We are a start-up carrying supplies and sensors to field stations that have no runway.
We need an unmanned helicopter of the 90 kg class, with two intermeshing rotors, and our first customers are waiting for it.

1. Take-off mass is 90 kg. Of that, 34 kg is payload and 20 litres is kerosene, the only fuel at the stations.
2. It must hover out of ground effect at 90 kg, at sea level on a standard day.
3. The payload hangs under the belly in a box up to 350 mm wide, 350 mm long and 200 mm high.
4. It must fly with or without the payload, from full tank down to a 2 kg reserve, without ballast.
5. The payload needs 100 W at 20 to 26 V DC.
6. With its blades off, it must fit a van bay 2.8 m long, 0.75 m wide and 1.05 m high. One person fits and removes the blades with hand tools.
7. Crews land it among low scrub. The blades must stay at least 0.5 m above level ground at any tilt that the rotor heads allow.
8. It must touch down at 0.5 m/s at full mass without lasting bends.
9. If the engine stops, the rotors must run on and stay under control.
10. We must be able to stop the engine by radio and by a switch on the outside, with the flight controls still alive. Controls, data link and payload then run for 45 minutes.
11. It works in air from 0 to 35 °C.
12. We will build 30 a year. Aim for a build cost of €60,000 each, with no more than €50,000 of tooling, ready in weeks rather than months.

Processes and suppliers are open.

## Design

The first sum is mass. Take 34 kg of payload and 16 kg of kerosene from 90 kg, and 40 kg is left for the whole aircraft. The second is power. Hovering takes 883 N. Two 2.8 m rotors with hubs 346 mm apart cover 7.1 m², so the ideal power is 883^1.5 / √(2 × 1.225 × 7.1) = 6.3 kW. I add 15% for uneven flow and about 2.5 kW for blade drag, which makes 9.7 kW at the masts and about 10.2 kW at the engine if belt and gears lose 5%. With 2.4 m rotors at the same tip speed the same sum gives about 11 kW.

I buy an 11 kW turboshaft of 4.7 kg, with its own reducer, starter and 500 W generator. A kerosene piston engine would burn less, but I reckon on about 10 kg for one, and the difference comes off the payload.

## Two discs in the same air

The masts lean apart so that each blade passes over the other hub. More lean gives more room there, but lowers the outer tips. At 15 degrees, with 3 degrees of teeter, a tip comes down to about 440 mm, under the 500 mm limit. I choose 10 degrees. The lowest corner of a rigid blade is then about 549 mm up, even at full pitch.

The price is clearance at the hubs. A disc passes 346 × sin 10° = 60 mm over the other hub's centre. Mounting the blade 7 mm above its pitch axis makes that 67 mm, and the blade's pull at that offset also works against the bending from lift. Three degrees of teeter takes 18 mm back, so acetal sleeves stop the teeter there. With both rotors on their stops and 22 degrees of pitch, I estimate that only about 1 mm remains. The pitch horns therefore sit under the grips, and the hub's crown is low and round.

With two blades, each rotor needs one teeter hinge and two blade bolts. Three blades a rotor would mean six blades, grips and pitch links, and more complex heads.

## Keeping the rotors in step

A separate belt to each mast would be light, but one skipped tooth on a 48-tooth pulley puts a rotor 7.5 degrees out of phase. I gear the masts together instead. A cross shaft carries a 14-tooth pinion at each end, and each drives a 40-tooth crown wheel on a mast. Two equal 22-tooth bevels bring the power in. One 30 mm toothed belt, 22 to 48 teeth, sits ahead of all this, so a broken belt leaves the rotors in phase. The engine's 6,230 rpm becomes 1,000 at the masts.

The engine gives 17 N·m. The coupling is rated at 21, and each of the two sprag clutches in the small pulley at 30. The clutches let the rotors run on after an engine stop. Each mast takes 52.5 N·m and each pinion 18.4. A shoulder screw joins hub to mast: 52.5 N·m across 20 mm is 2.6 kN on an 8 mm shank, or 52 MPa in shear. But the relief under its head leaves only 0.6 to 1.4 mm of shoulder in the hub's curved wall, which bears on about 9 mm²: 2.6 kN on that is about 290 MPa, twice the 140 or so that is usual for a pin in 7075 under pulsing load. The hub's neck must become thicker, with a longer shoulder to match.

The bevels have straight teeth, milled in 16MnCr5, case-hardened and ground in the bore. Spiral bevels would run more quietly, but need special cutting, which the cost aim speaks against. Shims set the contact. If the gearbox turns 3% of 11 kW into heat, that is 330 W. The cooler behind the nose fan sheds 11 W/K, so the oil runs about 30 K over the air.

## Holding a blade

A blade of about 0.84 kg has its middle 0.81 m out. At 105 rad/s it pulls 0.84 × 0.81 × 105² = 7.5 kN. With root and grip I allow 8.5 kN on each needle thrust bearing, which is good for 30 kN static. The M8 screw behind it takes the same pull, 232 MPa on 36.6 mm², so its strength class and preload must be set before release.

Moulded carbon blades would save mass, but they need moulds and slow lay-up. I use an extruded 6061 spar, a foam core and two 0.3 mm aluminium skins. The spar's solid nose brings the balance forward. A milled 7075 root is bonded and pinned into the spar, and one M10 bolt holds it in the grip, so one person can take the blade off. Hubs and grips are milled or turned from 7075. Spindles and masts are 42CrMo4, and where the spindle is bent, its diameters meet in blended tapers.

Three servos move each swashplate. An estimated 8 N·m of pitch moment on a 32 mm horn puts 250 N in a link, and I allow 300 N in the worst rod. On a 20 mm arm that is 6 N·m; the servo gives 5 continuously and 10 at peak. The load peaks twice a turn, once for each blade, so the r.m.s. torque must be worked out against the 5, and this needs a temperature test. An arm swing of 45 degrees gives the swashplate its 14 mm each way.

## Frame, skin and feet

The fuel changes by 14 kg in flight, so the tank lies low between the side plates, under the gearbox. The engine sits behind the masts, and battery, cooler and oil pump sit in the nose to balance it.

The frame is laser-cut aluminium plate screwed to sawn bars. Carbon plate would be lighter, but aluminium is cheaper, takes threads in the bars and can be changed in a day. The shells are thermoformed ABS. Around the engine the cowl is flame-retardant polycarbonate, cut back under an aluminium deck that stands 2 mm off on silicone washers. Ducts, tail surfaces and fairings are sintered in PA12 with no tooling. The tank is rotation moulded.

The landing gear is bent aluminium tube, with payload rails of rod, welded and then heat-treated to T6 as a whole, since welding would otherwise leave the joints soft. I estimate 64 MPa in the bows standing at 90 kg, so a yield of 276 MPa is reached at 4.3 g. Each payload rail takes 167 N; at mid-span between welded ends that is 5 N·m, or 59 MPa.

Most of the harness to the tail runs on the left, the fuel feed on the right, and no cable crosses a turning joint. The arming switch feeds only the engine controller, so opening it stops the fuel but not the servos. In the belly it would lie under turning blades, so it sits on a small plate at the boom's end, 190 mm behind their reach. Its lead runs along the keel, under the tank and the tail webs, and is twisted because it passes the compass.

Assembly starts with the frame around the tank. Gearbox, belt stage, engine and tail frame follow, then controls and heads, nose, tail and belly, landing gear, cowl and canopy, and the blades last. For service the canopy lifts off after two screws, with no lead attached.

## Against the brief

- **Mass and payload: missed.** I estimate 43.6 kg empty, not 40. At 90 kg with a full tank, about 30.4 kg of payload is left. Aluminium instead of carbon is the main cause. Frame plates and shells must go to carbon, except round the engine, where its resin could soften or burn, and with glass fibre over the aerials and the radar altimeter, which carbon would blind. That needs moulds, and a weight list must find the rest of the 3.6 kg.
- **Fuel: missed slightly.** The tank holds 20 litres to the brim. About 0.2 litre lies below the dip tube, and there is no expansion space. The tank must grow to 21 litres, with a fill mark at 20, since 20 litres swell by about 0.7 over 35 K; that lifts the gearbox 9 mm.
- **Hover: to be tested.** The margin is about 8%, or 4% if the generator's 336 W come out of the 11 kW, which the engine's maker must settle first, and a hot day will cost payload.
- **Payload box: met.** The rails are 249 mm up, which leaves 49 mm for hangers and ground clearance. Below them the bow legs stand about 380 mm apart, for a box of 350, and nothing limits its length.
- **No ballast: to be tested.** I estimate the centre of gravity 10 mm ahead of the masts fully loaded and 31 mm behind on reserve.
- **Payload power: met.** Straight from the power board, 5 A would give 111 W at 22.2 V, but just 100 W when the battery is down to 20 V, before any loss in the lead. So a converter under the nose tray gives a steady 24 V, and its lead leaves through the belly. At 90% efficiency 100 W draws 111 W, or 5.6 A at 20 V, from a 7.5 A feed; a metre of 0.75 mm² lead loses 0.2 V. The 336 W for the 45 minutes already include the 111 W.
- **Van bay: met,** at 2.53 × 0.65 × 0.94 m in a bay of 2.8 × 0.75 × 1.05 m. Blade fitting by one person: to be tested.
- **Blade height: to be tested.** With the teeter on its stop a stiff blade stays 549 mm up, and about 524 mm at 11 degrees of lean, but hard cyclic on the ground bends it lower.
- **Touchdown: to be tested.** There is no damper, so the controller must hold the 0.5 m/s, and the peak load at that speed must be worked out against the bows' 4.3 g.
- **Engine failure and engine stop: to be tested.**
- **45 minutes: to be tested.** 355 Wh × 0.8 / 336 W gives 50 minutes.
- **0 to 35 °C: to be tested.**
- **Cost and tooling: not costed.** Straight bevels, the extruded spar, cut plates and printed parts serve them, but carbon and its moulds add to both and to the wait, so prices and delivery times must be in before a mould is ordered.

The hub clearance worries me most, because blade bending in gusts isn't in it; a tethered run comes first. The lean must grow to 11 degrees, for about 7 mm more there and tips 25 mm lower, and the bending must be worked out before that run. It also brings the swashplates about 3 mm and the servo decks about 2 mm nearer to the cowl, so the decks and the cowl's mast holes have to be drawn anew with it. Full cyclic on the ground would put an estimated 505 MPa in the mast, so the controller must allow only half of it while the skids bear, for about 250 MPa. That reverses with every turn, so fatigue at the collar's 4 mm pin hole has still to be calculated. The tail frame sways at an estimated 23 Hz, between the rotor's 16.7 Hz and the blades' 33 Hz, which leaves little room to add mass there.

The model that follows doesn't have these changes yet, and all of them hold up its release: lean, carbon, tank and hub neck.

design.py (build123d, millimetres) builds the pieces and their assembly, and ends with product, the parts list, where each made piece names the folder of its shop programs. Its other words: bodies: what moves as one, the first standing still; joins: how the copies of a body hold; joints: a tree, each at 0 in the pose drawn; stops: copies that meet at the end of a range; loops: pins that close a linkage; couples: gears, screws, belts and cables; cables: drawn only; order: each copy with the way it comes from, and how far; show: about six seconds of the product at work; yearly: how many are made in a year; spec: the ratings, loads, sizes and flows of such a product; drives: what moves each axis; tools: tool points with their payload; balances: it walks, flies, swims or balances. Part 1 of 5:

FILE: design.py
"""Intermeshing twin-rotor unmanned helicopter, 90 kg class. x points to the tail, y to its right; the masts stand at x = 0."""

import math
from bisect import bisect
from contextlib import contextmanager
from functools import cache

from build123d import *


# ---------------------------------------------------------------- fits and threads
TIGHT, SLIP, RUN, BOND, MILLED = 0.01, 0.04, 0.05, 0.12, 0.15  # bearing seat, pilot, running fit, glue line, pilot in a milled bore
WARM = 0.02  # an outer ring's N7 seat in the gearbox, which stays tight when the aluminium is warm; the deep-groove bearings there have C3 play
LEAD = 0.5  # lead-in chamfer
PITCH = {3: 0.5, 4: 0.7, 5: 0.8, 6: 1.0, 8: 1.25, 10: 1.5}
CLEAR = {3: 3.4, 4: 4.5, 5: 5.5, 6: 6.6, 8: 8.4}
KEYS = {(2, 2): (1, 1.2), (5, 3): (1.9, 1.2), (5, 5): (3, 2.3), (6, 6): (3.5, 2.8)}  # DIN 6885: depth in the shaft and in the hub, by width and height
PAIR = (0, 180)  # two keys in one hub
CIRCLIPS = {10: (9.6, 1, 1.8, 3.3), 40: (42.5, 1.75, 3.9, 5.8)}  # DIN 471 on a shaft of 10, DIN 472 in a bore of 40: groove, thickness, width and lugs
CLIP_PLAY = 0.05  # at each side of a circlip

# ---------------------------------------------------------------- axes
ROTOR_R, LEAN = 1400, 10
APEX_Y, APEX_Z, MAST_H = 119, 577, 310  # where a mast's axis meets the cross shaft's, and from there to the hub
AZIMUTH, COLLECTIVE = -46, 8  # the left rotor's angle, and the blades' pitch, at rest
PITCH_RANGE, SERVO_SWING = (-10, 22), 45
TEETER = 3  # to the stop sleeves: with both rotors on them, a blade clears the other head at any pitch
ROTOR_RPM, ENGINE_KW = 1000, 11

# ---------------------------------------------------------------- skin
SKIN, CREASE, SEAM_GAP, STATION = 1.6, 9, 0.5, 36
LINING = SKIN + BOND  # depth of what is bonded under the skin
PAINTED = 0.08  # what a formed and painted shell stands proud under a screw's head
# x, half width and height of the seam between the white and the dark shells
SEAM = ((-960, 40, 442), (-800, 110, 441), (-640, 158, 439), (-480, 186, 435), (-310, 197, 428), (-255, 200, 440), (-200, 202, 486), (-130, 203, 550), (-50, 203, 603), (40, 201, 635), (140, 190, 643),
        (300, 160, 645), (490, 123, 650), (650, 96, 650), (830, 74, 649), (1100, 55, 644), (1300, 44, 636), (1420, 36, 627), (1660, 18, 625))
# x, crown height, edge of the spine (y, z), bulge of the cheek, shoulder (y, z)
UPPER = ((-960, 478, 18, 476, 0, 36, 458), (-870, 521, 38, 517, 4, 76, 462), (-800, 580, 54, 570, 10, 105, 465), (-640, 682, 74, 666, 26, 153, 470), (-480, 752, 86, 734, 36, 181, 477), (-400, 780, 90, 761, 36, 188, 495),
         (-300, 808, 93, 788, 28, 191, 550), (-200, 825, 95, 806, 19, 194, 628), (-100, 833, 95, 815, 11, 195, 710), (-15, 834, 92, 817, 4, 194, 768), (70, 831, 88, 814, 3, 190, 781), (170, 823, 80, 807, 2, 177, 760),
         (270, 811, 72, 796, 2, 158, 737), (400, 789, 62, 776, 2, 130, 724), (500, 769, 55, 758, 2, 111, 720), (650, 745, 42, 737, 2, 86, 716), (830, 729, 32, 723, 2, 65, 707), (1100, 712, 23, 708, 2, 47, 694),
         (1350, 698, 16, 695, 1, 34, 683), (1660, 668, 6, 667, 1, 14, 659))
# x, keel height, edge of the keel (y, z), bulge, chine (y, z)
LOWER = ((-960, 424, 16, 425, 0, 35, 429), (-800, 392, 44, 395, 3, 96, 408), (-640, 354, 70, 358, 4, 136, 384), (-480, 325, 98, 329, 4, 162, 358), (-320, 315, 122, 316, 3, 174, 335), (-230, 314, 130, 314, 2, 175, 327),
         (0, 314, 130, 314, 2, 175, 327), (108, 314, 128, 314, 2, 169, 329), (180, 366, 100, 369, 3, 153, 394), (265, 426, 76, 430, 5, 138, 461), (360, 476, 60, 480, 5, 119, 511), (520, 532, 44, 536, 5, 96, 568),
         (750, 570, 30, 573, 4, 69, 596), (1070, 588, 20, 590, 3, 48, 604), (1350, 596, 14, 597, 2, 35, 607), (1660, 609, 6, 610, 1, 15, 614))
KEEL_Z = LOWER[6][1]
CANOPY_END, BOOM_X, BOOM_END, TAIL_END = -20, 832, 1556, 1590
BELLY_JOINT = -190  # the belly is bonded from two parts that fit the router
NOSE_EDGE = ((-880, 548), (-866, 520), (-843, 482), (-809, 458))  # where the canopy meets the chin, seen from the side
NOSE_FOOT = (-800, 434)
CHIN_SEAM = ((-630, 444), (-700, 374))  # from its foot it runs straight across the keel
CHIN_FACE = ((380, -785), (405, -823), (432, -852), (470, -866), (540, -871))  # z and x of the blunt face on the centre line
CHIN_SWEEP, CHIN_LAP = 210, 7  # radius of that face in plan; lap under the belly
CHIN_TILT, TAILPLANE_TILT = 26, 11  # as they stand in the printer
WINDOW_TOP = ((-826, 508), (-780, 554), (-698, 606), (-593, 657), (-458, 709), (-317, 752), (-152, 785))
WINDOW_FOOT = ((-826, 489), (-754, 489), (-688, 494), (-576, 503), (-520, 514), (-460, 540), (-389, 580), (-315, 636), (-227, 710), (-152, 785))
LIP_BACK = ((-470, 740), (-458, 660), (-472, 612), (-504, 564), (-539, 529), (-600, 484))
LIP_W, LIP_T, GLAZING_LAP = 26, 8, 8
# x, inner edge (y, z) and outer edge (y, z) of the floor of an intake scoop, which has two low steps
SILL = ((-836, 70, 508, 88, 486), (-796, 63, 524, 99, 490), (-788, 61, 523, 101, 486), (-705, 55, 537, 126, 488), (-700, 55, 540, 127, 491), (-600, 55, 538, 150, 499), (-515, 55, 536, 168, 503))
SILL_T, DUCT_X, DUCT_Z, DUCT_TOP, FAN_WALL = 2.2, (-700, -450), 533, 728, (5, 326)
FAN_Z, FAN_S, FAN_T, FAN_PITCH, FAN_GAP = 606, 140, 25, 124.5, 3
VENT_X, VENT_Y, VENT_W, VENT_T = (-305, -45), 60, 22, 3.5
MAST_HOLE_Y, MAST_HOLE_D, MAST_HOLE_EDGE, NOTCH = 157, 86, 191.5, (29, 180, 758)  # the notch in the shoulder: its end along x, and its floors along y and z
DECK_PLAN = ((152, 66), (174, 116), (284, 108), (305, 131), (487, 104), (604, 50))
DECK_T, DECK_OPENING = 1.21, ((214, 84), (487, 94), (570, 34))  # the deck is metal, and the cowl is cut back under it, away from the hot end
DECK_GAP, DECK_WASHER = 2, (4.2, 10)  # the deck stands on silicone washers, with air between it and the cowl
CROWN_HOLE_X, CROWN_HOLE_D = 126, 30  # the air inlet ahead of the deck
EXHAUST_OPENING, EXHAUST_R = (92, 172), 36
DECK_SCREWS = ((193, 94), (556, 63))
CHIN_SCREW, CANOPY_SCREW, COWL_SCREW = (-668, 418), (-302, 450), (31, 706)  # x, z
BELLY_SCREWS, BELLY_STANDOFF = ((-216, 338), (0, 341)), 20
AIR_OUTLET = (-70, 348, 86, 20)  # x, z, length and height of the slot in each flank of the belly
SEAM_LINE, GROOVE = ((-273, 434), (-227, 475), (-177, 526), (-126, 578), (-72, 627), (-23, 658), (28, 680), (48, 711)), (1.6, 0.5)  # the seam on the white flanks is a groove
STRAP_W, LAP_H, CHIN_LIP, BOOM_STRAP = 30, 10, (-790, -650), (910, 1230)  # what bridges the bonded joints, and stands up inside the canopy's edge
COWL_LAP, PEG_X, PEG_D = (14, 24, 100, 3), -38, 20  # the lap under the canopy's crown: reach ahead and behind, half width and thickness
TAIL_SCREWS, TAIL_EYE = ((1300, 620), (1449, 664)), (1576, 657)  # the eye in the tail's cap takes a tie-down cord
GROMMET_D, GROMMET_HOLE, GROMMET_T, CANOPY_STANDOFF = 13, 9, 6.5, 40
CORE_X, FLANGE_X = 1280, (808, 862)
# fin and tailplane: leading edge (x, y, z), chord and thickness at root and tip
FIN = (((1385, 0, 672), 200, 18), ((1570, 0, 825), 85, 7))
TAILPLANE = (((1345, 12, 648), 195, 18), ((1468, 300, 564), 115, 9), ((1535, 322, 570), 62, 4.5))
FOIL_WALL, FOIL_BOND, FOIL_PINS = 1.2, 0.25, (1405, 1460)  # the glue line at the roots leaves room for the formed skin, which stands proud
FOIL_PIN_Z, FIN_PINS, FIN_PIN_Z = 642, (1465, 1510), 662

# ---------------------------------------------------------------- landing gear
SKID_D, SKID_WALL, SKID_Y, SKID_R = 22.225, 1.6, 290, 90
SKID_X, SKID_TOE, SKID_RISE = (-462, 300), 74, 36  # heel of the bend and tail end; length and angle of the toe
PLUG_SEAT = (19.5, 14)  # reamed in each end of a skid
BOW_D, BOW_WALL, BOW_Z, BOW_R = 20.637, 4, 298, 80  # the gear is heat-treated to T6 after welding; 64 MPa when it stands at 90 kg, and elastic to 4.3 g
BOWS = {"Front bow": (-150, 185, -400), "Rear bow": (90, 190, 215)}  # x of the top, y of the knee, x of the foot
HOOP_D, HOOP_WALL, HOOP_R, HOOP_TOP, HOOP_LANDS = 19.05, 1.3, 76.5, (3, 215, 539), (64, 57)  # it lands so many degrees round each bow's bend
HOOP_COPE = 22.5
HOOP_SCREWS = (0.21, 0.51, 0.83)  # along its length
RAIL_D, RAIL_Y, RAIL_Z, RAIL_R, RAIL_RUN = 9.525, 117, 254, 32, 34
CLAMP_Y, CLAMP_W, CLAMP_L, CLAMP_SCREW, CLAMP_GAP, CAP_H = 92, 24, 42, 15, 0.5, 14.5

# ---------------------------------------------------------------- frame, all
PLATE, THICK, BAR, PAD = 2.28, 4.76, 12.7, 3
FRAME_Y, TAIL_Y, NOSE_Y = 150, 45, 100  # inner faces of the side plates, the tail plates and the nose tray
BELLY_SPACERS, BELLY_SCREW_Y = {"Front spacer": 5, "Rear spacer": 6}, 45  # the keel dips before it rises to the boom
GEAR_BEAM_Z = KEEL_Z + (SKIN + GROMMET_T) / 2 + BELLY_SPACERS["Front spacer"]
GEAR_BEAM_W, BEAM_SCREW = 42, 11
FRONT_X, REAR_X = CANOPY_SCREW[0] + BAR / 2, 146  # front faces of the bulkheads
BOX_BEAM_Z, BOX_BEAM_SCREWS = (529, 563), (537, 555)
CROSS_BAR = (110, 430)
POSTS = {"Long post": 150, "Short post": 70}
POST_END, POST_SIDE = 10, 22  # from a post's end to its screws along x, and along y
FRONT_POST_Z, REAR_POST_Z, TAIL_POST_Z, BOOM_POST_Z, NOSE_POST_Z = CANOPY_SCREW[1], 482, 537, 650, 447
SIDE_PLATE = ((-312, 338), (-200, 324), (110, 324), (REAR_X, 398), (REAR_X, 563), (-80, 563), (-130, 528), (-312, 528))
SIDE_WINDOWS = (((-280, 352), (-175, 352), (-280, 490)), ((-150, 360), (-75, 505), (-258, 505)), ((-120, 352), (60, 352), (-40, 500)), ((88, 362), (88, 508), (-12, 508)))
TAIL_PLATE = ((REAR_X + THICK, 452), (520, 556), (BOOM_X - 5, 606), (BOOM_X - 5, 690), (740, 690), (600, 622), (REAR_X + THICK, 622))
TAIL_WINDOWS = (((335, 524), (480, 564), (480, 596), (335, 596)), ((560, 579), (700, 602), (700, 650), (600, 605), (560, 603)), ((720, 606), (790, 617), (790, 672), (745, 672), (720, 660)))
WEB_T, WEB_R, WEB_L, WEB_H, WEB_HOLES = 1.21, 1.5, 280, 18, (48, 4)  # channels between the tail plates; lightening holes: diameter and number
WEB_STARTS, WEB_SCREWS, WEB_SCREW_Z = (96, 6), (12, 140, 268), 10.5  # along the two runs of the plates' lower edge, and along a web
STRUT_T, STRUT_W, STRUT_R, STRUT_TAB = 3.42, 18, 5, 20  # from the side plates to the tail plates
TRAY_T, TRAY_R, TRAY_Z, TRAY_X = 1.52, 2, 400, -684
CLINCH_HOLE = 5.4  # for a self-clinching nut M4
CHIN_SEAT = NOSE_Y + TRAY_T + 33  # where the chin's screws bear
TRAY_FLANGE = (30, 88)  # height at the nose and at the bulkhead
AVIONICS_X, AVIONICS_SIZE, ISOLATOR = -432, (160, 170), (15, 68, 74)  # isolators: height, half pitch along and across
BATTERY_X, BATTERY, STRAP_X, STRAP = -622, (180, 90, 64), (-660, -570), (20, 1.5)
COMPUTER, COMPUTER_Y, RADIO, RADIO_Y = (110, 72, 32), 30, (84, 52, 20), -44
BOARD, BOARD_T, BOARD_Z, BOARD_HOLES, BOARD_STANDOFF = (172, 80), 1.6, 478, (80, 34), 10
PLUGS = ("left servo 1", "left servo 2", "left servo 3", "engine controller", "arming switch", "fan", "oil pump", "data link", "flight computer", "payload", "right servo 3", "right servo 2", "right servo 1")
PLUG_PITCH, PLUG_ROW, BATTERY_PLUG, GENERATOR_PLUG, TRAY_CABLE_HOLE = 11.5, 20, (30, -30), (-30, -30), (-334, 45)
UNIT_SCREWS = 8  # a bought box has its four M3 threads so far in from its edges
ECU, ECU_AT = (90, 64, 22), (245, 565)
FUEL_UNITS = {"Fuel pump": (235, 594, 26, 66), "Fuel valve": (314, 594, 18, 36), "Fuel filter": (250, 555, 20, 56), "Header tank": (225, 514, 44, 84)}  # x, z, diameter, length
ALTIMETER, ALTIMETER_X = (60, 60, 20), -432
CHARGER, CHARGER_AT = (80, 50, 22), (-432, -62)  # the generator's controller
CONVERTER, CONVERTER_AT, CONVERTER_HOLE = (80, 50, 22), (-432, 62), (-334, 70)  # gives the payload a steady 24 V; its feed has a hole of its own in the nose tray
PAYLOAD_AT, TANK_VENT_AT = (-250, 70), (-250, -70)  # where the payload's lead and the tank's vent leave the belly
SWITCH_Z, SWITCH_PANEL = 630, (20, 38, 14, 19)  # the arming switch on the boom's cap, behind the blades' reach; its plate's width, height and screws, and the bore behind it
COCK, COCK_AT, HOSE_HOLE = (12, 24), (-275, 500), (0, 535)  # the side cases drain through hoses to cocks on the side plates, under the canopy
COOLER, COOLER_TANK, COOLER_TUBES, COOLER_PORTS = (176, 140, 22), 18, 11, ((1, -50), (-1, 30), (-1, 50))  # the oil cooler behind the fan; side and height of its inlet and outlets
BRACKET_X, BRACKET_EDGE = DUCT_X[1] + FAN_GAP + FAN_T, ((454, 48), (482, 48), (682, 16))  # height, and depth of its flanges
BRACKET_SCREWS, BRACKET_SCREW_Z = (13, 37), 464
OIL_PUMP, OIL_PUMP_AT = (26, 66), (0, 500)
TANK_X, TANK_Y, TANK_WALL, TANK_R = (FRONT_X + PLATE + PAD, CROSS_BAR[0] - BAR / 2 - PAD), FRAME_Y - PAD, 3, 12
SIDE_PAD = (-96, 429, 62)  # x, z and slope of the tank's pad on a diagonal of each side plate
TANK_Z = (GEAR_BEAM_Z + BAR + PAD, BOX_BEAM_Z[0] - PAD)
NECK_X, NECK_D, NECK_H, NECK_BORE, TANK_RIBS = -215, 50, 22, 40, (-115, -10)
CAP_PORT, CAP_DEPTH, DIP_TUBE = 10, 10, (6, 8)  # pick-up and vent from the cap's axis; the tube's diameter, and how far it is pressed in
STEADY_T, STEADY_Z, STEADY_SCREW, STEADY_SPACER, FIRE_WALL = 0.91, 585, 15, 10, ((66, 626), (66, 728), (40, 750))
SHIELD_EDGE, SHIELD_Y, SHIELD_T, SHIELD_R = ((335, 125), (470, 125), (528, 114)), 70, 0.46, 1  # x and height along its walls
SHIELD_BAR_X = 420
CABLE_HOLES = ((-100, 560), (100, 560))  # y, z in the rear bulkhead
CABLE_HOLE_D = 18

# ---------------------------------------------------------------- gearbox, all; heights along a mast count from its apex
MODULE, BACKLASH, CLEARANCE = 3, 0.2, 0.15
PINION, CROWN, MITRE = (14, 40, 90 + LEAN, 16, 0.3), (40, 14, 90 + LEAN, 16, -0.3), (22, 22, 90, 14, 0)
CROWNING = 0.02
CASE_S, CASE_Y, CASE_REAR, CASE_BORE, EAR_X, EAR_T = 80, 50, 44, 72, 55, 8
EAR_SCREW, INPUT_SCREW, INPUT_FLANGE = (49, 22), 30, (73, 98)  # the flange: across its flats and its corners
SEAT_IN, SEAT_OUT = 41, 53  # the bearings of cross shaft and input, from the gearbox's centre
CARRIER_D, CARRIER_FLANGE, CARRIER_END = 52, (76, 3), 57
INPUT_END, INPUT_BEARING, SLEEVE_L = 98, 76, 12
# 30203 taper roller bearings, back to back; the shaft's collar is ground to suit the pair
TAPER_BORE = 17  # bore
TAPER_OD = 40  # outside diameter
TAPER_T = 13.25  # width in all, back to back
TAPER_B = 12  # width of the inner ring
TAPER_CW = 11  # width of the outer ring
TAPER_RI = 1  # inner ring: corner radius at the back, smallest
TAPER_RO = 1.0  # outer ring: corner radius at the back, smallest
TAPER_ROLLER = 5.4  # roller diameter, middle
TAPER_N = 14  # rollers
TAPER_ANGLE = 13.134  # outer raceway from the axis
TAPER_LEAN = 11.054  # roller axis from the shaft's axis
TAPER_APEX = -66.056  # height where the cones meet
TAPER_S = 74.325  # from there to the roller's middle
POT_BORE, POT_WALL, POT_Z, POT_FLOOR, LUG_R = 127, 3.5, (2, 29), 3.5, 69
TROUGH, TROUGH_Z, SUMP_Z, SUMP_Y = ((-33, 33), (-58, -27)), -40, -45.5, -15
BOX_SCREWS = ((-42, -30), (-24, -30))
SIDE_DRAIN_Z, CENTRE_DRAIN, NIPPLE_L = TROUGH_Z + 4.5, (-18, 4.5 - CASE_BORE / 2), 14
OIL_SENSOR, OIL_JET_Z, TOWER_ROOM = (18, -20), 86, 76  # a jet in each tower wets mast and seal, and the oil falls through the bearings onto the crown wheel
COVER_T, TOWER_Z, TOWER_SCREW_R, DECK_SCREW_R = 4, (36, 130), 34, 25.5
LOW_BEARING_Z, SEAL_Z, TOP_BEARING_Z = 38, 108, 116.5
MAST_D, MAST_BORE, MAST_Z = 20, 8, (4.5, MAST_H - 15)  # one diameter from the top bearing to the hub
MAST_NUT, TAB_WASHER, TAB = (25, 38, 7), (32, 42, 1.25), (5, 10.5)  # KM5; MB5 with the width of its tabs, and the inner one's tip from the axis
MAST_PITCH, MAST_RELIEF = 1.5, (22.7, 3)
# square-ended keys: none bears more than 105 MPa in steel or in the coupling, or 75 in the large pulley
GEAR_KEY, CROWN_KEY, PULLEY_KEY, CLUTCH_KEY, RING_KEY, COUPLING_KEY = (5, 5, 14), (6, 6, 16), (5, 5, 20), (5, 3, 20), (2, 2, 12), (5, 5, 12)
MITRE_KEY_Z, PINION_KEY_Z, CROWN_KEY_Z, PULLEY_KEY_X, COUPLING_KEY_Z = 33, 64, 27, 113, (45, -14)
SHIM, SHIMS = 0.5, {15: 21, 17: 24, 25: 32}  # behind each bevel gear, chosen on assembly for its contact pattern and backlash
WASHER_T, SLOT_WASHER = 3, (5.3, 10, 1)
BELT_PITCH, BELT_W, BELT_TEETH, SMALL_PULLEY, LARGE_PULLEY = 8, 30, 64, 22, 48  # HTD 8M
BELT_X, ENGINE_Z, BELT_ADJUST = 120, APEX_Z + 111, 2  # the engine slides so far up and down, to fit and tension the belt
PULLEY_X, PULLEY_HUB, PULLEY_W, FLANGED_W = 100, 28, 32, 36  # front and length of the large pulley's hub; widths of its rim and of the small pulley
CLUTCH, CLUTCH_SPACER = (17, 40, 12), (23, 8)
BELL_X, BELL_L, BELL_SCREW_R, ENGINE_SCREW_R, BELL_NOSE, BELL_FLANGE = REAR_X + THICK, 76, 39, 42, 48, (90, 13)  # a key reaches the bell's screws past pulley and belt
BELL_BEARINGS = (BELT_X + CLUTCH[2] + CLUTCH_SPACER[1] - BELL_X, 24)
BLOCK_L, BLOCK_SCREW, BLOCK_Z = 44, 15, ENGINE_Z + BELL_FLANGE[0] / 2 + 2 * BELT_ADJUST + BAR / 2  # the tension block
ENGINE_X, ENGINE_L, ENGINE_D = BELL_X + BELL_L, 296, 114
PICKUP_R = 42
EXHAUST_X, EXHAUST_D, EXHAUST_WALL, EXHAUST_T, EXHAUST_SCREW = 477, 50.8, 0.7, 1.9, 33
LINER_D, LINER_SHORT, AIR_HOLES = 44.45, 10, (7, 6, 9)  # the gas runs in a liner, whose jet draws cooling air through the pipe round it; the holes: diameter, number, height
EXHAUST_PAD, EXHAUST_LEAN, EXHAUST_MITRE, EXHAUST_LENGTHS = 62, 32, 23, (38, 52)  # each pipe bends outward

# ---------------------------------------------------------------- controls, all
SWASH_Z, SWASH_TRAVEL, SWASH_CAP_T = 175, 14, 1.52
SERVO_ANGLES, GUIDE_ANGLE = ((30, -1), (150, 1), (270, -1)), 330  # round the mast from aft toward outboard, and the side that the case lies on
ROD_R, ROD_DROP, ARM_L, ARM_T = 46, 8.5, 20, 8
SERVO, SERVO_AXIS, SERVO_FACE, SERVO_SQUARE = (62, 30, 52), 15, 14, 6
SERVO_SCREWS = tuple((u, v) for u in (5 - SERVO_AXIS, SERVO[0] - 5 - SERVO_AXIS) for v in (5, SERVO[2] - 5))
GUIDE_R, GUIDE_H, GUIDE_SCREWS = (51, 57), 62, ((63, -8), (63, 8))
LUG_SCREWS = ((COWL_SCREW[0] - 7, 44), (COWL_SCREW[0] + 7, 44))
LINK_R, LINK_Z, RING_D, RING_SCREW_R = 30, 18, 66, 29.3
EYE_D, EYE_W, EYE_BALL, BALL_W, EYE_L = 14, 5, 9.5, 10, 22  # M4 rod end with a shouldered ball

# ---------------------------------------------------------------- heads and blades
COLLAR_Z, COLLAR_D, COLLAR_H = MAST_H - 56, 30, 10
KNEE_R, YOKE_H, YOKE_T, SCISSOR_T, SCISSOR_W = 34, 7, 4, 7, 9
HUB_L, HUB_W, HUB_H, HUB_EAVE, HUB_NECK, HUB_BOLT_Z = 64, 38, 32, 9, (33, 26, 44), -26
HUB_BORE, HUB_BOLT_SEAT, HUB_SPOT_FACE, DAMPER_D, DAMPER_X, DAMPER_L = 22, 12.6, 17, 26, 14, 12
HUB_BOLT_D = 8  # shoulder diameter, h8
HUB_BOLT_L = 25  # shoulder length, +0.25 / 0
HUB_BOLT_M = 6  # thread, major diameter
HUB_BOLT_PITCH = 1  # thread pitch
HUB_BOLT_B = 11  # thread length below the shoulder, neck included
HUB_BOLT_NECK = 4.58  # neck diameter between thread and shoulder
HUB_BOLT_NECKW = 2.6  # neck length, without thread
HUB_BOLT_RELIEF = 2  # grinding relief under the head, where the shoulder doesn't guide
HUB_BOLT_HEAD = 13  # head diameter
HUB_BOLT_K = 5.5  # head height
HUB_BOLT_HEX = 4  # hexagon socket, across flats
HUB_BOLT_SOCKET = 3.3  # socket depth
SPINDLE_D, SPINDLE_WAIST, SPINDLE_TIP, SPINDLE_BOSS, END_PLAY = 15, 18, 12, (20.5, 14), 0.2
SPINDLE_TAPER, SPINDLE_R = 5, 10  # length of the tapers between its diameters, and their blends
TEETER_PIN, TEETER_BUSH = (10, 45), (12, 9, 18, 1)  # the bush: outside, length, flange and its thickness
JOURNAL = 0.02  # under its size, for a composite bush (f7)
GRIP_X, GRIP_D, GRIP_STEP, FORK_X, FORK_D, FORK_W, FORK_H = 35, 31, (75, 33), (98, 108), 40, 31.5, 34
GRIP_BUSH, ROOT_BUSH, ROOT_BUSH_END = (17, 15), (20, 15), 55
THRUST_X, THRUST_D, THRUST_T, LOCK_WASHER_T = 87, 26, 7.5, 2.5
BOLT_X, ROOT_T, ROOT_W, ROOT_X = 139, 18, 30, (158, 245)
BLADE_BOLT, BLADE_BOLT_HEAD, FORK_BUSH_D = (10, 50, 35), (16, 4), 16  # diameter, length and plain shank; across flats and high
HORN_Y, HORN_T, HORN_FLAT, HORN_SCREWS = 32, 10, 14, (59, 68)  # under the grip, out of the other rotor's way
CHORD, FOIL, PITCH_AXIS, TIP_L = 90, 0.14, 0.27, 26
SPAR_W, SPAR_CELL, SPAR_LIP = 38, (22, 9), (8, 1.3)  # from the leading edge; the solid nose balances the blade at 29% of its chord; the skins lap over two lips
BLADE_SKIN, BLADE_EDGE, CORE_END = 0.3, 0.8, 86  # the skins are aluminium like the spar, and grow with it
SPAR_ARCS = (0, 1, 5, 16)  # where the arcs of its die meet
TANG_L, TANG_PINS, TANG_PIN, ROOT_TAPER_END, ROOT_TAPER_R = 100, (290, 310, 330), (4, 30), 240, 40
BLADE_RISE = 7  # over the pitch axis: the blade's pull then balances its lift on the spindle, as a precone would, and it passes higher over the other head

X, Y, Z = Vector(1, 0, 0), Vector(0, 1, 0), Vector(0, 0, 1)
SIDES = (("left", -1), ("right", 1))
BASE, TOP = (Align.CENTER, Align.CENTER, Align.MIN), (Align.CENTER, Align.CENTER, Align.MAX)


# ================================================================ features that many pieces share
def polar(r, degrees):
    return r * math.cos(math.radians(degrees)), r * math.sin(math.radians(degrees))


def both(half):
    """An outline (x, y) from its half on +y."""
    return [*half, *[(x, -y) for x, y in half[::-1]]]


def rounded(points, r=0, plane=Plane.XY):
    """A polygon with round corners, as a sketch on that plane."""
    with BuildSketch(plane) as outline:
        with BuildLine():
            Polyline(*points, close=True)
        make_face()
        if r:
            fillet(outline.vertices(), r)
    return outline.sketch


def blended(sketch, r):
    """That outline with its inside corners rounded."""
    with BuildSketch() as outline:
        add(Face(sketch.face().outer_wire().offset_2d(r, Kind.INTERSECTION).offset_2d(-r)))
    return outline.sketch


def steps(start, rows, way, lead):
    """The corners (r, z) of a row of turned diameters (d, end); a pair of diameters is a taper. Each step that a tool reaches from an end has a lead-in."""
    sizes = [d if isinstance(d, tuple) else (d, d) for d, _ in rows]
    ends = [start, *(end for _, end in rows)]
    points = []
    for k, (d0, d1) in enumerate(sizes):
        for d, z, toward, others in ((d0, ends[k], 1, sizes[:k]), (d1, ends[k + 1], -1, sizes[k + 1:])):
            rise = min((way * (d - e) / 2 for pair in others for e in pair), default=lead * 3)
            c = min(lead, rise / 2, (ends[k + 1] - ends[k]) / 3) if rise > 0.3 and d0 == d1 and d else 0
            points += [(d / 2 - way * c, z), (d / 2, z + toward * c)][::toward]
    return [p for p, q in zip(points, [None, *points]) if p != q]


def turned(start, outside, inside=None, lead=LEAD):
    """Adds a piece turned about z: outside and inside are its diameters, each with the z at which it ends."""
    inside = inside or [(0, outside[-1][1])]
    revolve(rounded(steps(start, outside, 1, lead) + steps(start, inside, -1, lead)[::-1], plane=Plane.XZ), Axis.Z)


def drill(spots, axis, d, depth, lead=0.0):
    """Holes that go in against axis from those spots."""
    with Locations(*[Plane(Vector(p), z_dir=axis) for p in spots]):
        Cylinder(d / 2, depth, align=TOP, mode=Mode.SUBTRACT)
        if lead:
            Cone(d / 2, d / 2 + lead, lead, align=TOP, mode=Mode.SUBTRACT)


def tap(spots, axis, d, depth):
    """Blind threads, drilled three pitches deeper."""
    drill(spots, axis, d, depth)
    drill(spots, axis, round(d - PITCH[d] + 0.001, 1), depth + 3 * PITCH[d])


def key_seat(key, z, d, turns=(0,)):
    """The seat of a key on the +x side of a shaft; the cutter's round ends lie beyond the key's."""
    width, height, length = key
    for out in (Vector(*polar(1, turn)) for turn in turns):
        with BuildSketch(Plane(out * (d / 2 - KEYS[width, height][0]) + Z * z, x_dir=Z, z_dir=out)) as seat:
            SlotCenterToCenter(length + 0.1, width)
        extrude(seat.sketch, 2 * width, mode=Mode.SUBTRACT)


def keyway(key, d, z0, z1, turns=(0,)):
    with Locations(*[Location((0, 0, z0), (0, 0, turn)) for turn in turns]):
        Box(d / 2 + KEYS[key[:2]][1], key[0], z1 - z0, align=(Align.MIN, Align.CENTER, Align.MIN), mode=Mode.SUBTRACT)


def plate(outline, thickness, holes, windows=(), corner=4, slots=None):
    """A flat plate on z = 0. holes and slots: {diameter: spots}; a slot lets the engine slide along y."""
    with BuildPart() as part:
        extrude(rounded(outline, corner), thickness, dir=Z)
        for window in windows:
            extrude(rounded(window, 7), thickness, dir=Z, mode=Mode.SUBTRACT)
        for d, spots in holes.items():
            drill([(x, y, thickness) for x, y in spots], Z, d, thickness)
        for d, spots in (slots or {}).items():
            with BuildSketch():
                with Locations(*spots):
                    SlotCenterToCenter(2 * BELT_ADJUST, d, rotation=90)
            extrude(amount=thickness, mode=Mode.SUBTRACT)
    return part.part


def four(a, b, centre=(0, 0)):
    return [(centre[0] + i * a, centre[1] + j * b) for i in (-1, 1) for j in (-1, 1)]


def unit_screws(size, centre=(0, 0)):
    return four(size[0] / 2 - UNIT_SCREWS, size[1] / 2 - UNIT_SCREWS, centre)


def post_screws(post, z, inset):
    return [z + k * (POSTS[post] / 2 - inset) for k in (-1, 1)]


def mirrored(part):
    with BuildPart() as other:
        add(part)
        mirror(about=Plane.XZ, mode=Mode.REPLACE)
    return other.part


def tilted(part, turn):
    """That piece as it stands in the printer."""
    with BuildPart() as standing:
        add(part.moved(turn))
    return standing.part


def half_thickness(t, thick):
    """NACA four-digit section, t along its chord."""
    return 5 * thick * (0.2969 * math.sqrt(t) - 0.126 * t - 0.3516 * t ** 2 + 0.2843 * t ** 3 - 0.1015 * t ** 4)


def aerofoil(nose, aft, up, chord, thick, tail=0.4):
    """A section of four edges: nose, upper side, blunt trailing edge, lower side."""
    at = lambda t, side: Vector(nose) + aft * (chord * t) + up * (side * (half_thickness(t, thick) + t * (tail - half_thickness(1, thick))))
    front, back = (0.06, 0.03, 0.01, 0.002), (0.06, 0.1, 0.16, 0.25, 0.36, 0.5, 0.66, 0.83, 1)
    return Wire([Edge.make_spline([*(at(t, -1) for t in front), at(0, 1), *(at(t, 1) for t in front[::-1])]), Edge.make_spline([at(t, 1) for t in back]),
                 Edge.make_line(at(1, 1), at(1, -1)), Edge.make_spline([at(t, -1) for t in back[::-1]])])


# ================================================================ the skin
def along(rows, x):
    """The row at x, on curves that pass through the given rows and never overshoot them."""
    k = min(max(bisect([r[0] for r in rows], x) - 1, 0), len(rows) - 2)
    rate = lambda i, c: (rows[i + 1][c] - rows[i][c]) / (rows[i + 1][0] - rows[i][0])

    def slope(i, c):
        p, q = rate(max(i - 1, 0), c), rate(min(i, len(rows) - 2), c)
        return 2 * p * q / (p + q) if p * q > 0 else 0

    h = rows[k + 1][0] - rows[k][0]
    t = (x - rows[k][0]) / h
    return [(1 + 2 * t) * (1 - t) ** 2 * rows[k][c] + t * (1 - t) ** 2 * h * slope(k, c) + t * t * (3 - 2 * t) * rows[k + 1][c] + t * t * (t - 1) * h * slope(k + 1, c) for c in range(1, len(rows[0]))]


def corners(rows, x):
    """Crown, edge of the spine, cheek, shoulder and seam of the right half at x."""
    crown, ya, za, bulge, yc, zc = along(rows, x)
    a, c = Vector(x, ya, za), Vector(x, yc, zc)
    return [Vector(x, 0, crown), a, (a + c) / 2 + Vector(0, za - zc, yc - ya).normalized() * bulge * (1 if rows is UPPER else -1), c, Vector(x, *along(SEAM, x))]


def curves(rows, x, depth, skirt):
    """Control points of the section's curves from seam to seam, depth under the skin; the flanks run on by skirt."""
    points, ahead, up = corners(rows, x), corners(rows, x + 1), 1 if rows is UPPER else -1
    outs = [Vector(0, p.Z - q.Z, q.Y - p.Y).normalized() * up for p, q in zip(points, points[1:])]
    mitres = [((m + n).normalized(), m) for m, n in zip([Z * up, *outs], [Z * up, *outs[1:], outs[-1]])]
    t, a, b, c, d = [p - out * depth * math.hypot(1, (q - p).dot(out)) / out.dot(m) for p, q, (out, m) in zip(points, ahead, mitres)]
    near = lambda p, q, i, j: p + (q - p) * (CREASE / (CREASE / 0.45 + (points[j] - points[i]).length))
    a0, a1, c0, c1 = near(a, t, 1, 0), near(a, b, 1, 2), near(c, b, 3, 2), near(c, d, 3, 4)
    half = [(a0, a, a1), (a1, b, c0), (c0, c, c1), (c1, d + (d - c) * ((points[4].Z - up * skirt - d.Z) / (d.Z - c.Z)))]
    flip = lambda p: Vector(p.X, -p.Y, p.Z)
    return [[flip(p) for p in run[::-1]] for run in half[::-1]] + [[flip(a0), t, a0]] + [list(run) for run in half]


def section(rows, x, depth, skirt):
    runs = curves(rows or UPPER, x, depth, skirt if rows else 0)
    if rows:
        runs.append([runs[-1][-1], runs[0][0]])
    else:
        below = curves(LOWER, x, depth, 0)
        below[0][0], below[-1][-1] = runs[0][0], runs[-1][-1]
        runs += [run[::-1] for run in below[::-1]]
    return Wire([Edge.make_bezier(*run) for run in runs])


def stations(x0, x1):
    return [k * STATION for k in range(math.floor(x0 / STATION) - 2, math.ceil(x1 / STATION) + 3)]


@cache
def hull(rows, x0, x1, depth=0.0):
    """The body over the seam (UPPER), under it (LOWER) or whole (None), a little longer than x0 to x1, depth under the skin."""
    return Solid.make_loft([section(rows, x, depth, 8 + depth / 2) for x in stations(x0, x1)])


def on_skin(rows, x, y=None, z=None):
    """The point of the right half's skin at x and either y or z, and its normal."""
    def find(x, y, z):
        fine = [Edge.make_bezier(*run).position_at(k / 24) for run in curves(rows, x, 0, 0)[4:] for k in range(25)]
        off = lambda p: p.Y - y if z is None else p.Z - z
        p, q = next((p, q) for p, q in zip(fine, fine[1:]) if off(p) * off(q) <= 0 and q.Y > 0 and off(p) != off(q))
        return p + (q - p) * (off(p) / (off(p) - off(q))), q - p

    (point, across), (ahead, _) = find(x, y, z), find(x + 1, y, z)
    return point, (ahead - point).cross(across).normalized() * (1 if rows is UPPER else -1)


def side_view(*runs, closing=()):
    """An outline seen from the side: curves through those points, joined by straight lines."""
    with BuildSketch(Plane.XZ) as outline:
        with BuildLine():
            for run, after in zip(runs, [*runs[1:], None]):
                Spline(*run) if len(run) > 2 else Line(*run)
                gap = [run[-1], after[0]] if after else [run[-1], *closing, runs[0][0]]
                if gap[0] != gap[-1] or len(gap) > 2:
                    Polyline(*gap)
        make_face()
    return outline.sketch


def seam(x0, x1, lift):
    return [(x, along(SEAM, x)[1] + lift) for x in (x0 + (x1 - x0) * k / round((x1 - x0) / 25) for k in range(round((x1 - x0) / 25) + 1))]


def moved(points, dx=0.0, dz=0.0):
    return [(x + dx, z + dz) for x, z in points]


def canopy_side(grow=0.0):
    foot = seam(-796, CANOPY_END - SEAM_GAP, SEAM_GAP - grow)
    edge = moved(NOSE_EDGE, -grow, -grow)
    return side_view(edge, foot, closing=[(foot[-1][0], 860), (edge[0][0], 860)])


def shell_side(x0, x1, up, gap):
    return side_view(seam(x0, x1, up * gap), closing=[(x1, 640 + up * 340), (x0, 640 + up * 340)])


def belly_side():
    (x0, _), (x1, z1) = CHIN_SEAM
    top = seam(x0 - 5, BOOM_X - SEAM_GAP, -SEAM_GAP)
    return side_view(top, closing=[(top[-1][0], 300), (x1 - (z1 - 300), 300)])


def window_opening():
    with BuildSketch(Plane.XZ) as opening:
        with BuildLine():
            Spline(*WINDOW_TOP)
            Spline(*WINDOW_FOOT)
            Line(WINDOW_TOP[0], WINDOW_FOOT[0])
        make_face()
        fillet(opening.vertices(), 5)
    return opening.sketch


def behind(edge):
    return side_view(edge, closing=[(edge[-1][0], 470), (-100, 470), (-100, 820), (edge[0][0], 820)])


def window_side():
    top, foot = moved(WINDOW_TOP[3:], 0, GLAZING_LAP), moved(WINDOW_FOOT[2:], GLAZING_LAP / 2, -GLAZING_LAP)
    return side_view(top, foot[::-1]) & behind(LIP_BACK)


def vent_plan(grow=0.0, sides=(-1, 1)):
    with BuildSketch() as plan:
        with Locations(*[(sum(VENT_X) / 2, s * VENT_Y) for s in sides]):
            RectangleRounded(VENT_X[1] - VENT_X[0] + 2 * grow, VENT_W + 2 * grow, 5 + grow)
    return plan.sketch


def mast_holes():
    with BuildSketch() as plan:
        with Locations((0, -MAST_HOLE_Y), (0, MAST_HOLE_Y)):
            Circle(MAST_HOLE_D / 2)
        Rectangle(2 * MAST_HOLE_D, 2 * MAST_HOLE_EDGE, mode=Mode.INTERSECT)
        fillet(plan.vertices().filter_by(lambda v: abs(v.Y) > MAST_HOLE_EDGE - 0.01), 10)
    return plan.sketch


def crown_hole():
    with BuildSketch() as plan:
        with Locations((CROWN_HOLE_X, 0)):
            Circle(CROWN_HOLE_D / 2)
    return plan.sketch


def mast_notch():
    """Where a mast's hole breaks through the cowl's shoulder, seen from the side."""
    end, _, floor = NOTCH
    return rounded([(CANOPY_END - 12, floor), (end, floor), (end, floor + 50), (CANOPY_END - 12, floor + 50)], 8, Plane.XZ)


def exhaust_opening():
    with BuildSketch() as plan:
        with Locations((EXHAUST_X, 0)):
            RectangleRounded(*EXHAUST_OPENING, EXHAUST_R)
    return plan.sketch


def saddle_openings():
    with BuildSketch() as plan:
        with Locations(*[(x, s * CLAMP_Y) for x, _, _ in BOWS.values() for s in (-1, 1)]):
            RectangleRounded(CLAMP_L + 4, CLAMP_W + 4, 4)
    return plan.sketch


def across(outline, mode):
    extrude(outline, 260, both=True, mode=mode)


def upright(plan, mode):
    extrude(plan, 900, dir=Z, mode=mode)


def air_outlet():
    x, z, length, high = AIR_OUTLET
    with BuildSketch(Plane.XZ) as outlet:
        with Locations((x, z)):
            SlotOverall(length, high)
    return outlet.sketch


def side_patch(x0, x1, z0, z1):
    return rounded([(x0, z0), (x1, z0), (x1, z1), (x0, z1)], plane=Plane.XZ)


def seam_groove(shell):
    with BuildSketch(Plane.XZ) as band:
        with BuildLine():
            Spline(*SEAM_LINE)
        trace(line_width=GROOVE[0])
    with BuildPart() as groove:
        across(band.sketch, Mode.ADD)
        add(hull(*SHELLS[shell], GROOVE[1]), mode=Mode.SUBTRACT)
    return groove.part


def deck_screws():
    """Spot and normal of each screw of the engine deck."""
    return [(Vector(p.X, s * p.Y, p.Z), Vector(n.X, s * n.Y, n.Z)) for p, n in (on_skin(UPPER, x, y=y) for x, y in DECK_SCREWS) for s in (-1, 1)]


def lap_screws():
    """Spot and normal of the screws that hold cowl and belly to the boom flange"""
    return [on_skin(rows, FLANGE_X[0] + 9, y=0.01) for rows in (UPPER, LOWER)]


def side_holes(spots, d):
    drill([(x, 260, z) for x, z in spots], Y, d, 520)


def layer(rows, x0, x1, outer, inner, outline, cut=across):
    """Adds the skin between two depths, inside an outline."""
    add(hull(rows, x0, x1, outer))
    cut(outline, Mode.INTERSECT)
    add(hull(rows, x0, x1, inner), mode=Mode.SUBTRACT)


SHELLS = {"Canopy": (UPPER, -880, CANOPY_END), "Cowl": (UPPER, CANOPY_END, BOOM_X), "Front belly": (LOWER, CHIN_SEAM[1][0], BELLY_JOINT - BOND - PAINTED), "Rear belly": (LOWER, BELLY_JOINT, BOOM_X),
          "Boom top": (UPPER, BOOM_X, BOOM_END), "Boom keel": (LOWER, BOOM_X, BOOM_END), "Engine deck": (UPPER, 150, 606), "Window": (UPPER, -600, -140),
          "Belly strap": (LOWER, BELLY_JOINT - STRAP_W / 2, BELLY_JOINT + STRAP_W / 2)}


def make_canopy():
    with BuildPart() as canopy:
        layer(*SHELLS["Canopy"], 0, SKIN, canopy_side())
        across(window_opening(), Mode.SUBTRACT)
        upright(vent_plan(), Mode.SUBTRACT)
        upright(mast_holes(), Mode.SUBTRACT)
        side_holes([CANOPY_SCREW], GROMMET_HOLE)
        add(seam_groove("Canopy"), mode=Mode.SUBTRACT)
    return canopy.part


def make_canopy_peg():
    """Bonded under the crown, it drops into the cowl's lap, so that the canopy can't rock on its two screws"""
    with BuildPart() as peg:
        turned(0, [(PEG_D, COWL_LAP[3] + 1), ((PEG_D, PEG_D - 6), COWL_LAP[3] + 7)], lead=0)
        drill([(0, 0, COWL_LAP[3] + 7)], Z, PEG_D - 10, COWL_LAP[3] + 4)
    return peg.part


def make_cowl_lap():
    """Bonded under the cowl's front edge, it bears the canopy's crown"""
    ahead, behind, half, thick = COWL_LAP
    plan = both([(PEG_X - PEG_D, PEG_D), (CANOPY_END - ahead, PEG_D + 10), (CANOPY_END - ahead, half), (CANOPY_END + behind, half)])
    with BuildPart() as lap:
        layer(UPPER, plan[0][0], plan[3][0], LINING, LINING + thick, rounded(plan, 5), upright)
        drill([(PEG_X, 0, 860)], Z, PEG_D + 0.5, 60)
    return lap.part


def make_cowl():
    with BuildPart() as cowl:
        layer(*SHELLS["Cowl"], 0, SKIN, shell_side(CANOPY_END + SEAM_GAP, BOOM_X - SEAM_GAP, 1, SEAM_GAP))
        upright(mast_holes(), Mode.SUBTRACT)
        for _, s in SIDES:
            extrude(mast_notch().moved(Pos(0, s * NOTCH[1], 0)), 40, dir=Y * s, mode=Mode.SUBTRACT)
        upright(rounded(both(DECK_OPENING), 30), Mode.SUBTRACT)
        upright(crown_hole(), Mode.SUBTRACT)
        side_holes([COWL_SCREW], GROMMET_HOLE)
        add(seam_groove("Cowl"), mode=Mode.SUBTRACT)
        for spot, normal in [*deck_screws(), lap_screws()[0]]:
            drill([spot + normal * 3], normal, CLEAR[4], 8)
    return cowl.part


def belly_part(name):
    _, x0, x1 = SHELLS[name]
    layer(*SHELLS[name], 0, SKIN, belly_side() & side_patch(x0, x1, 280, 680))
    side_holes([(x, z) for x, z in BELLY_SCREWS if x0 < x < x1], GROMMET_HOLE)


def make_front_belly():
    with BuildPart() as belly:
        belly_part("Front belly")
        drill([(*PAYLOAD_AT, KEEL_Z - 3)], -Z, GROMMET_HOLE, 8)  # the payload's lead
        drill([(*TANK_VENT_AT, KEEL_Z - 3)], -Z, GROMMET_HOLE, 8)  # the tank's vent
    return belly.part


def make_rear_belly():
    with BuildPart() as belly:
        belly_part("Rear belly")
        upright(saddle_openings(), Mode.SUBTRACT)
        across(air_outlet(), Mode.SUBTRACT)
        drill([(x, s * BELLY_SCREW_Y, KEEL_Z - 3) for x, _, _ in BOWS.values() for s in (-1, 1)], -Z, GROMMET_HOLE, 8)
        spot, normal = lap_screws()[1]
        drill([spot + normal * 3], normal, CLEAR[4], 8)
    return belly.part


def make_belly_strap():
    """Formed from the belly's own sheet, and bonded over its joint"""
    _, x0, x1 = SHELLS["Belly strap"]
    with BuildPart() as strap:
        layer(*SHELLS["Belly strap"], LINING, LINING + SKIN, side_patch(x0, x1, 280, math.floor(along(SEAM, x0)[1])))
    return strap.part


def make_boom_strap():
    """A ladder whose rails are bonded over the boom's two seams"""
    x0, x1 = BOOM_STRAP
    with BuildPart() as room:
        add(hull(None, x0, x1, LINING + SKIN))
        with Locations(*[(x, 0, along(SEAM, x)[1] - LAP_H / 2) for x in (x0 + 10, (x0 + x1) / 2, x1 - 10)]):
            Box(8, 200, 2.5, mode=Mode.SUBTRACT)
    with BuildPart() as strap:
        add(hull(None, x0, x1, LINING))
        across(side_view(seam(x0, x1, LAP_H), seam(x0, x1, -LAP_H)[::-1]), Mode.INTERSECT)
        add(room.part, mode=Mode.SUBTRACT)
    return strap.part


def make_boom_top():
    with BuildPart() as boom:
        layer(*SHELLS["Boom top"], 0, SKIN, shell_side(BOOM_X + SEAM_GAP, BOOM_END, 1, BOND / 2))
        side_holes(TAIL_SCREWS[1:], 3.4)
        side_holes([(x, FOIL_PIN_Z) for x in FOIL_PINS], 5.5)
        drill([(x, 0, 720) for x in FIN_PINS], Z, 5.5, 50)
    return boom.part


def make_boom_keel():
    with BuildPart() as boom:
        layer(*SHELLS["Boom keel"], 0, SKIN, shell_side(BOOM_X + SEAM_GAP, BOOM_END, -1, BOND / 2))
        side_holes(TAIL_SCREWS[:1], 3.4)
    return boom.part


def make_engine_deck():
    with BuildPart() as deck:
        layer(*SHELLS["Engine deck"], -DECK_GAP - DECK_T, -DECK_GAP, rounded(both(DECK_PLAN), 12), upright)
        upright(exhaust_opening(), Mode.SUBTRACT)
        for spot, normal in deck_screws():
            drill([spot + normal * 7], normal, CLEAR[4], 8)
    return deck.part


@cache
def make_right_window():
    with BuildPart() as window:
        add(hull(*SHELLS["Window"], LINING))
        extrude(window_side(), 260, dir=Y, mode=Mode.INTERSECT)
        add(hull(*SHELLS["Window"], LINING + SKIN), mode=Mode.SUBTRACT)
    return window.part


def make_left_window():
    return mirrored(make_right_window())


@cache
def make_right_lip():
    """The rolled rear edge of a scoop, bonded to the window's front edge."""
    band = behind(moved(LIP_BACK, -LIP_W)) - behind(moved(LIP_BACK, -BOND))
    with BuildPart() as lip:
        add(hull(*SHELLS["Window"], -1))
        extrude(band & side_view(moved(WINDOW_TOP, 0, -0.6), moved(WINDOW_FOOT, 0, 0.6)[-2::-1]), 260, dir=Y, mode=Mode.INTERSECT)
        add(hull(*SHELLS["Window"], LIP_T - 3), mode=Mode.SUBTRACT)
    return lip.part


def make_left_lip():
    return mirrored(make_right_lip())


@cache
def make_right_sill():
    """Floor and inner wall of a scoop."""
    def profile(x, y0, z0, y1, z1):
        out = Vector(x, y1, z1) + Vector(0, y1 - y0, z1 - z0).normalized() * 22
        return Wire.make_polygon([(x, y0, 690), (x, y0, z0), out, out - Z * 2 * SILL_T, (x, y0 - SILL_T, z0 - 1.5 * SILL_T), (x, y0 - SILL_T, 690)])

    with BuildPart() as sill:
        add(Solid.make_loft([profile(*row) for row in SILL], ruled=True))
        across(rounded([(-703, 543), (-500, 539), (-500, 700), (-612, 700)], plane=Plane.XZ), Mode.SUBTRACT)  # the way to the fan
        add(hull(*SHELLS["Canopy"], LINING), mode=Mode.INTERSECT)
        with BuildSketch(Plane.XY.offset(450)):
            Polygon((-640, 190), (-600, 136), (-500, 142), (-500, 190), align=None)  # clear of lip and window
        extrude(amount=150, dir=Z, mode=Mode.SUBTRACT)
    return sill.part


def make_left_sill():
    return mirrored(make_right_sill())

def make_intake_duct():
    """Floor and front wall of the room between the scoops"""
    front, rear = DUCT_X[0], DUCT_X[1] - FAN_WALL[0] - BOND
    with BuildPart() as duct:
        with BuildSketch(Plane.XZ):
            Polygon((rear, DUCT_Z), (rear, DUCT_Z + 2), (front + 2, DUCT_Z + 2), (front + 2, 680), (front, 680), (front, DUCT_Z), align=None)
        extrude(amount=SILL[-1][1] - SILL_T - BOND, both=True)
        add(hull(*SHELLS["Canopy"], LINING + SKIN + BOND), mode=Mode.INTERSECT)
    return duct.part


def make_fan_wall():
    thick, wide = FAN_WALL
    with BuildPart() as wall:
        with Locations((DUCT_X[1] - thick / 2, 0, DUCT_Z)):
            Box(thick, wide, DUCT_TOP - DUCT_Z, align=BASE)
        add(hull(*SHELLS["Canopy"], LINING + SKIN + BOND), mode=Mode.INTERSECT)
        drill([(DUCT_X[1], 0, FAN_Z)], X, FAN_S - 4, thick)
    return wall.part


@cache
def make_right_vent():
    with BuildPart() as vent:
        layer(UPPER, *VENT_X, LINING, LINING + VENT_T, vent_plan(6, [1]), upright)
        with BuildSketch():
            with Locations((sum(VENT_X) / 2, VENT_Y)), GridLocations(20, 0, 12, 1):
                Rectangle(6, VENT_W - 8)
        extrude(amount=900, mode=Mode.SUBTRACT)
    return vent.part


def make_left_vent():
    return mirrored(make_right_vent())


def chin_face(inset):
    """All that lies behind the blunt face."""
    def plan(z, x):
        side = Vector(x + inset + 150 ** 2 / (2 * CHIN_SWEEP), 170, z + inset / 2)
        flip = Vector(side.X, -side.Y, side.Z)
        return Wire([Edge.make_three_point_arc(flip, (x + inset, 0, side.Z), side), *Wire.make_polygon([side, (-560, 200, side.Z), (-560, -200, side.Z), flip], close=False).edges()])

    return Solid.make_loft([plan(z, x) for z, x in ((330, -700), *CHIN_FACE)])


def make_chin():
    (x0, z0), (x1, z1) = CHIN_SEAM
    ahead = lambda dx, top: rounded([(-900, 300), (x1 + dx, 300), (x1 + dx, z1), (x0 + dx + top - z0, top), (-900, top)], plane=Plane.XZ)
    x, z = CHIN_SCREW
    wide = on_skin(LOWER, x, z=z)[0].Y
    with BuildPart() as room:
        add(hull(None, -880, -620, SKIN))
        add(chin_face(2.5), mode=Mode.INTERSECT)
    with BuildPart() as lap:
        layer(None, -880, -620, LINING, LINING + SKIN, ahead(CHIN_LAP, 432) - ahead(-16, 432) + side_patch(*CHIN_LIP, 428, 440 + LAP_H))
    with BuildPart() as bond:
        layer(None, -880, -620, SKIN / 2, LINING + SKIN / 2, ahead(-4, 431) - ahead(-14, 431) + side_patch(CHIN_LIP[0] + 2, CHIN_LIP[1] - 2, 430, 436))
    with BuildPart() as bosses:
        with Locations(*[Plane((x, s * (NOSE_Y + TRAY_T), z), z_dir=Y * s) for s in (-1, 1)]):
            Cylinder(6.5, 60, align=BASE)
        add(hull(None, -880, -620, SKIN / 3), mode=Mode.INTERSECT)
    with BuildPart() as chin:
        add(hull(None, -880, -620))
        add(chin_face(0), mode=Mode.INTERSECT)
        across(ahead(-1.5, 560), Mode.INTERSECT)
        across(canopy_side(2 * SEAM_GAP), Mode.SUBTRACT)
        add(room.part, mode=Mode.SUBTRACT)
        add([bond.part, lap.part, bosses.part])
        side_holes([CHIN_SCREW], CLEAR[4])
        for s in (-1, 1):
            drill([(x, s * (wide + 10), z)], Y * s, 8.4, wide + 10 - CHIN_SEAT)
    return tilted(chin.part, Rot(0, CHIN_TILT, 0))


def make_boom_flange():
    """Tail bulkhead: the boom is bonded over its rear half, and cowl and belly lap over its front half"""
    x0, x1 = FLANGE_X
    with BuildPart() as room:
        add(hull(None, x0, x1, LINING + 2))
        with Locations((BOOM_X - 3, 0, 650)):
            Box(4, 200, 200, mode=Mode.SUBTRACT)
        for spot, normal in lap_screws():
            with Locations(Plane(spot, z_dir=normal)):
                Box(13, 13, 12, align=TOP, mode=Mode.SUBTRACT)
    with BuildPart() as flange:
        add(hull(None, x0, x1, LINING))
        with Locations(((x0 + x1) / 2, 0, 650)):
            Box(x1 - x0, 200, 200, mode=Mode.INTERSECT)
        add(room.part, mode=Mode.SUBTRACT)
        drill([(BOOM_X - 1, 0, 655)], X, 50, 4)
        drill([(BOOM_X - 1, s * (TAIL_Y - BAR / 2), z) for s in (-1, 1) for z in post_screws("Short post", BOOM_POST_Z, POST_END)], X, CLEAR[4], 4)
        for z in post_screws("Short post", BOOM_POST_Z, POST_SIDE):
            side_holes([(BOOM_X - 5 - BAR / 2, z)], 9)
        for spot, normal in lap_screws():
            drill([spot], normal, 5, 12)  # heat-set insert
    return flange.part


def switch_face():
    """On the slope of the boom's cap: x points right, y up and z aft."""
    return Plane((TAIL_END - 22 + 0.26 * (SWITCH_Z - 590), 0, SWITCH_Z), x_dir=Y, z_dir=(1, 0, -0.26))


def make_switch_plate():
    """Carries the arming switch, which goes in from behind the tail"""
    wide, high, screw, _ = SWITCH_PANEL
    return plate(both([(wide / 2, high / 2), (-wide / 2, high / 2)]), TRAY_T, {6.2: [(0, 0)], 3.4: [(0, -screw), (0, screw)]})


def make_tail_core():
    """Plug in the boom's end that carries fin and tailplanes; its cap closes the boom."""
    with BuildPart() as cap:
        add(hull(None, CORE_X, TAIL_END))
        across(rounded([(BOOM_END + SEAM_GAP, 590), (TAIL_END - 22, 590), (TAIL_END + 4, 690), (BOOM_END + SEAM_GAP, 690)], plane=Plane.XZ), Mode.INTERSECT)
    with BuildPart() as room:
        add(hull(None, CORE_X, TAIL_END, LINING + 1.4))
        across(rounded([(CORE_X - 5, 560), (BOOM_END - 4, 560), (BOOM_END - 4, 740), (CORE_X - 5, 740)], plane=Plane.XZ), Mode.INTERSECT)
        side_holes([*TAIL_SCREWS, *((x, FOIL_PIN_Z) for x in FOIL_PINS)], 10)
        drill([(x, 0, 720) for x in FIN_PINS], Z, 10, 150)
        with Locations((CORE_X + 22, 0, 650)):
            Box(40, 120, 2, mode=Mode.SUBTRACT)  # shelf for the compass
    with BuildPart() as core:
        add(hull(None, CORE_X, TAIL_END, LINING))
        across(rounded([(CORE_X, 560), (BOOM_END + 3, 560), (BOOM_END + 3, 740), (CORE_X, 740)], plane=Plane.XZ), Mode.INTERSECT)
        add(cap.part)
        add(room.part, mode=Mode.SUBTRACT)
        side_holes(TAIL_SCREWS, 2.3)
        side_holes([TAIL_EYE], 5)
        side_holes([(x, FOIL_PIN_Z) for x in FOIL_PINS], 5.2)
        drill([(x, 0, 720) for x in FIN_PINS], Z, 5.2, 720 - FIN_PIN_Z)
        face, (_, _, screw, bore) = switch_face(), SWITCH_PANEL
        drill([face.from_local_coords((0, 0, 1))], face.z_dir, bore, 34)  # room for the arming switch and its lead
        drill([face.from_local_coords((0, s * screw, 1)) for s in (-1, 1)], face.z_dir, 2.3, 11)
    return core.part


def tail_surface(rows, up, pins):
    """A hollow fin or tailplane whose root fits the boom; pins: spot, direction and reach of each dowel."""
    inner = [(Vector(nose) + X * 3 * FOIL_WALL, chord * 0.78, thick - 2 * FOIL_WALL) for nose, chord, thick in rows[:2]]
    span = inner[1][0] - inner[0][0]
    with BuildPart() as room:
        add(Solid.make_loft([aerofoil(inner[0][0], X, up, *inner[0][1:]), aerofoil(inner[1][0] - span * 0.02, X, up, *inner[1][1:])], ruled=True))
        add(hull(None, CORE_X, TAIL_END, -2.5), mode=Mode.SUBTRACT)  # root rib
        for spot, way, reach in pins:
            drill([spot + way * (reach + 3)], way, 9, reach + 3)
    with BuildPart() as surface:
        add(Solid.make_loft([aerofoil(nose, X, up, chord, thick, 0.5) for nose, chord, thick in rows], ruled=True))
        add(hull(None, CORE_X, TAIL_END, -FOIL_BOND), mode=Mode.SUBTRACT)
        add(room.part, mode=Mode.SUBTRACT)
        for spot, way, reach in pins:
            drill([spot + way * reach], way, 5.2, reach)
        (a, way, reach), (b, _, _) = pins
        drill([(a + b) / 2 + way * reach], way, 5, reach)  # lets the powder out
    return surface.part


def make_fin():
    return tail_surface(FIN, Y, [(Vector(x, 0, FIN_PIN_Z), Z, 46) for x in FIN_PINS])


@cache
def make_right_tailplane():
    return tilted(tail_surface(TAILPLANE, Z, [(Vector(x, 0, FOIL_PIN_Z), Y, 46) for x in FOIL_PINS]), Rot(0, 0, TAILPLANE_TILT))


def make_left_tailplane():
    return mirrored(make_right_tailplane())


def mast_frame(s):
    """z up that side's mast from its apex, x aft."""
    return Plane((0, s * APEX_Y, APEX_Z), x_dir=X, z_dir=Vector(0, s * polar(1, LEAN)[1], polar(1, LEAN)[0]))


@cache
def cowl_seat():
    """y of the face that the cowl's grommet bears on."""
    return round(on_skin(UPPER, COWL_SCREW[0], z=COWL_SCREW[1])[0].Y - SKIN / 2 - GROMMET_T / 2, 1)
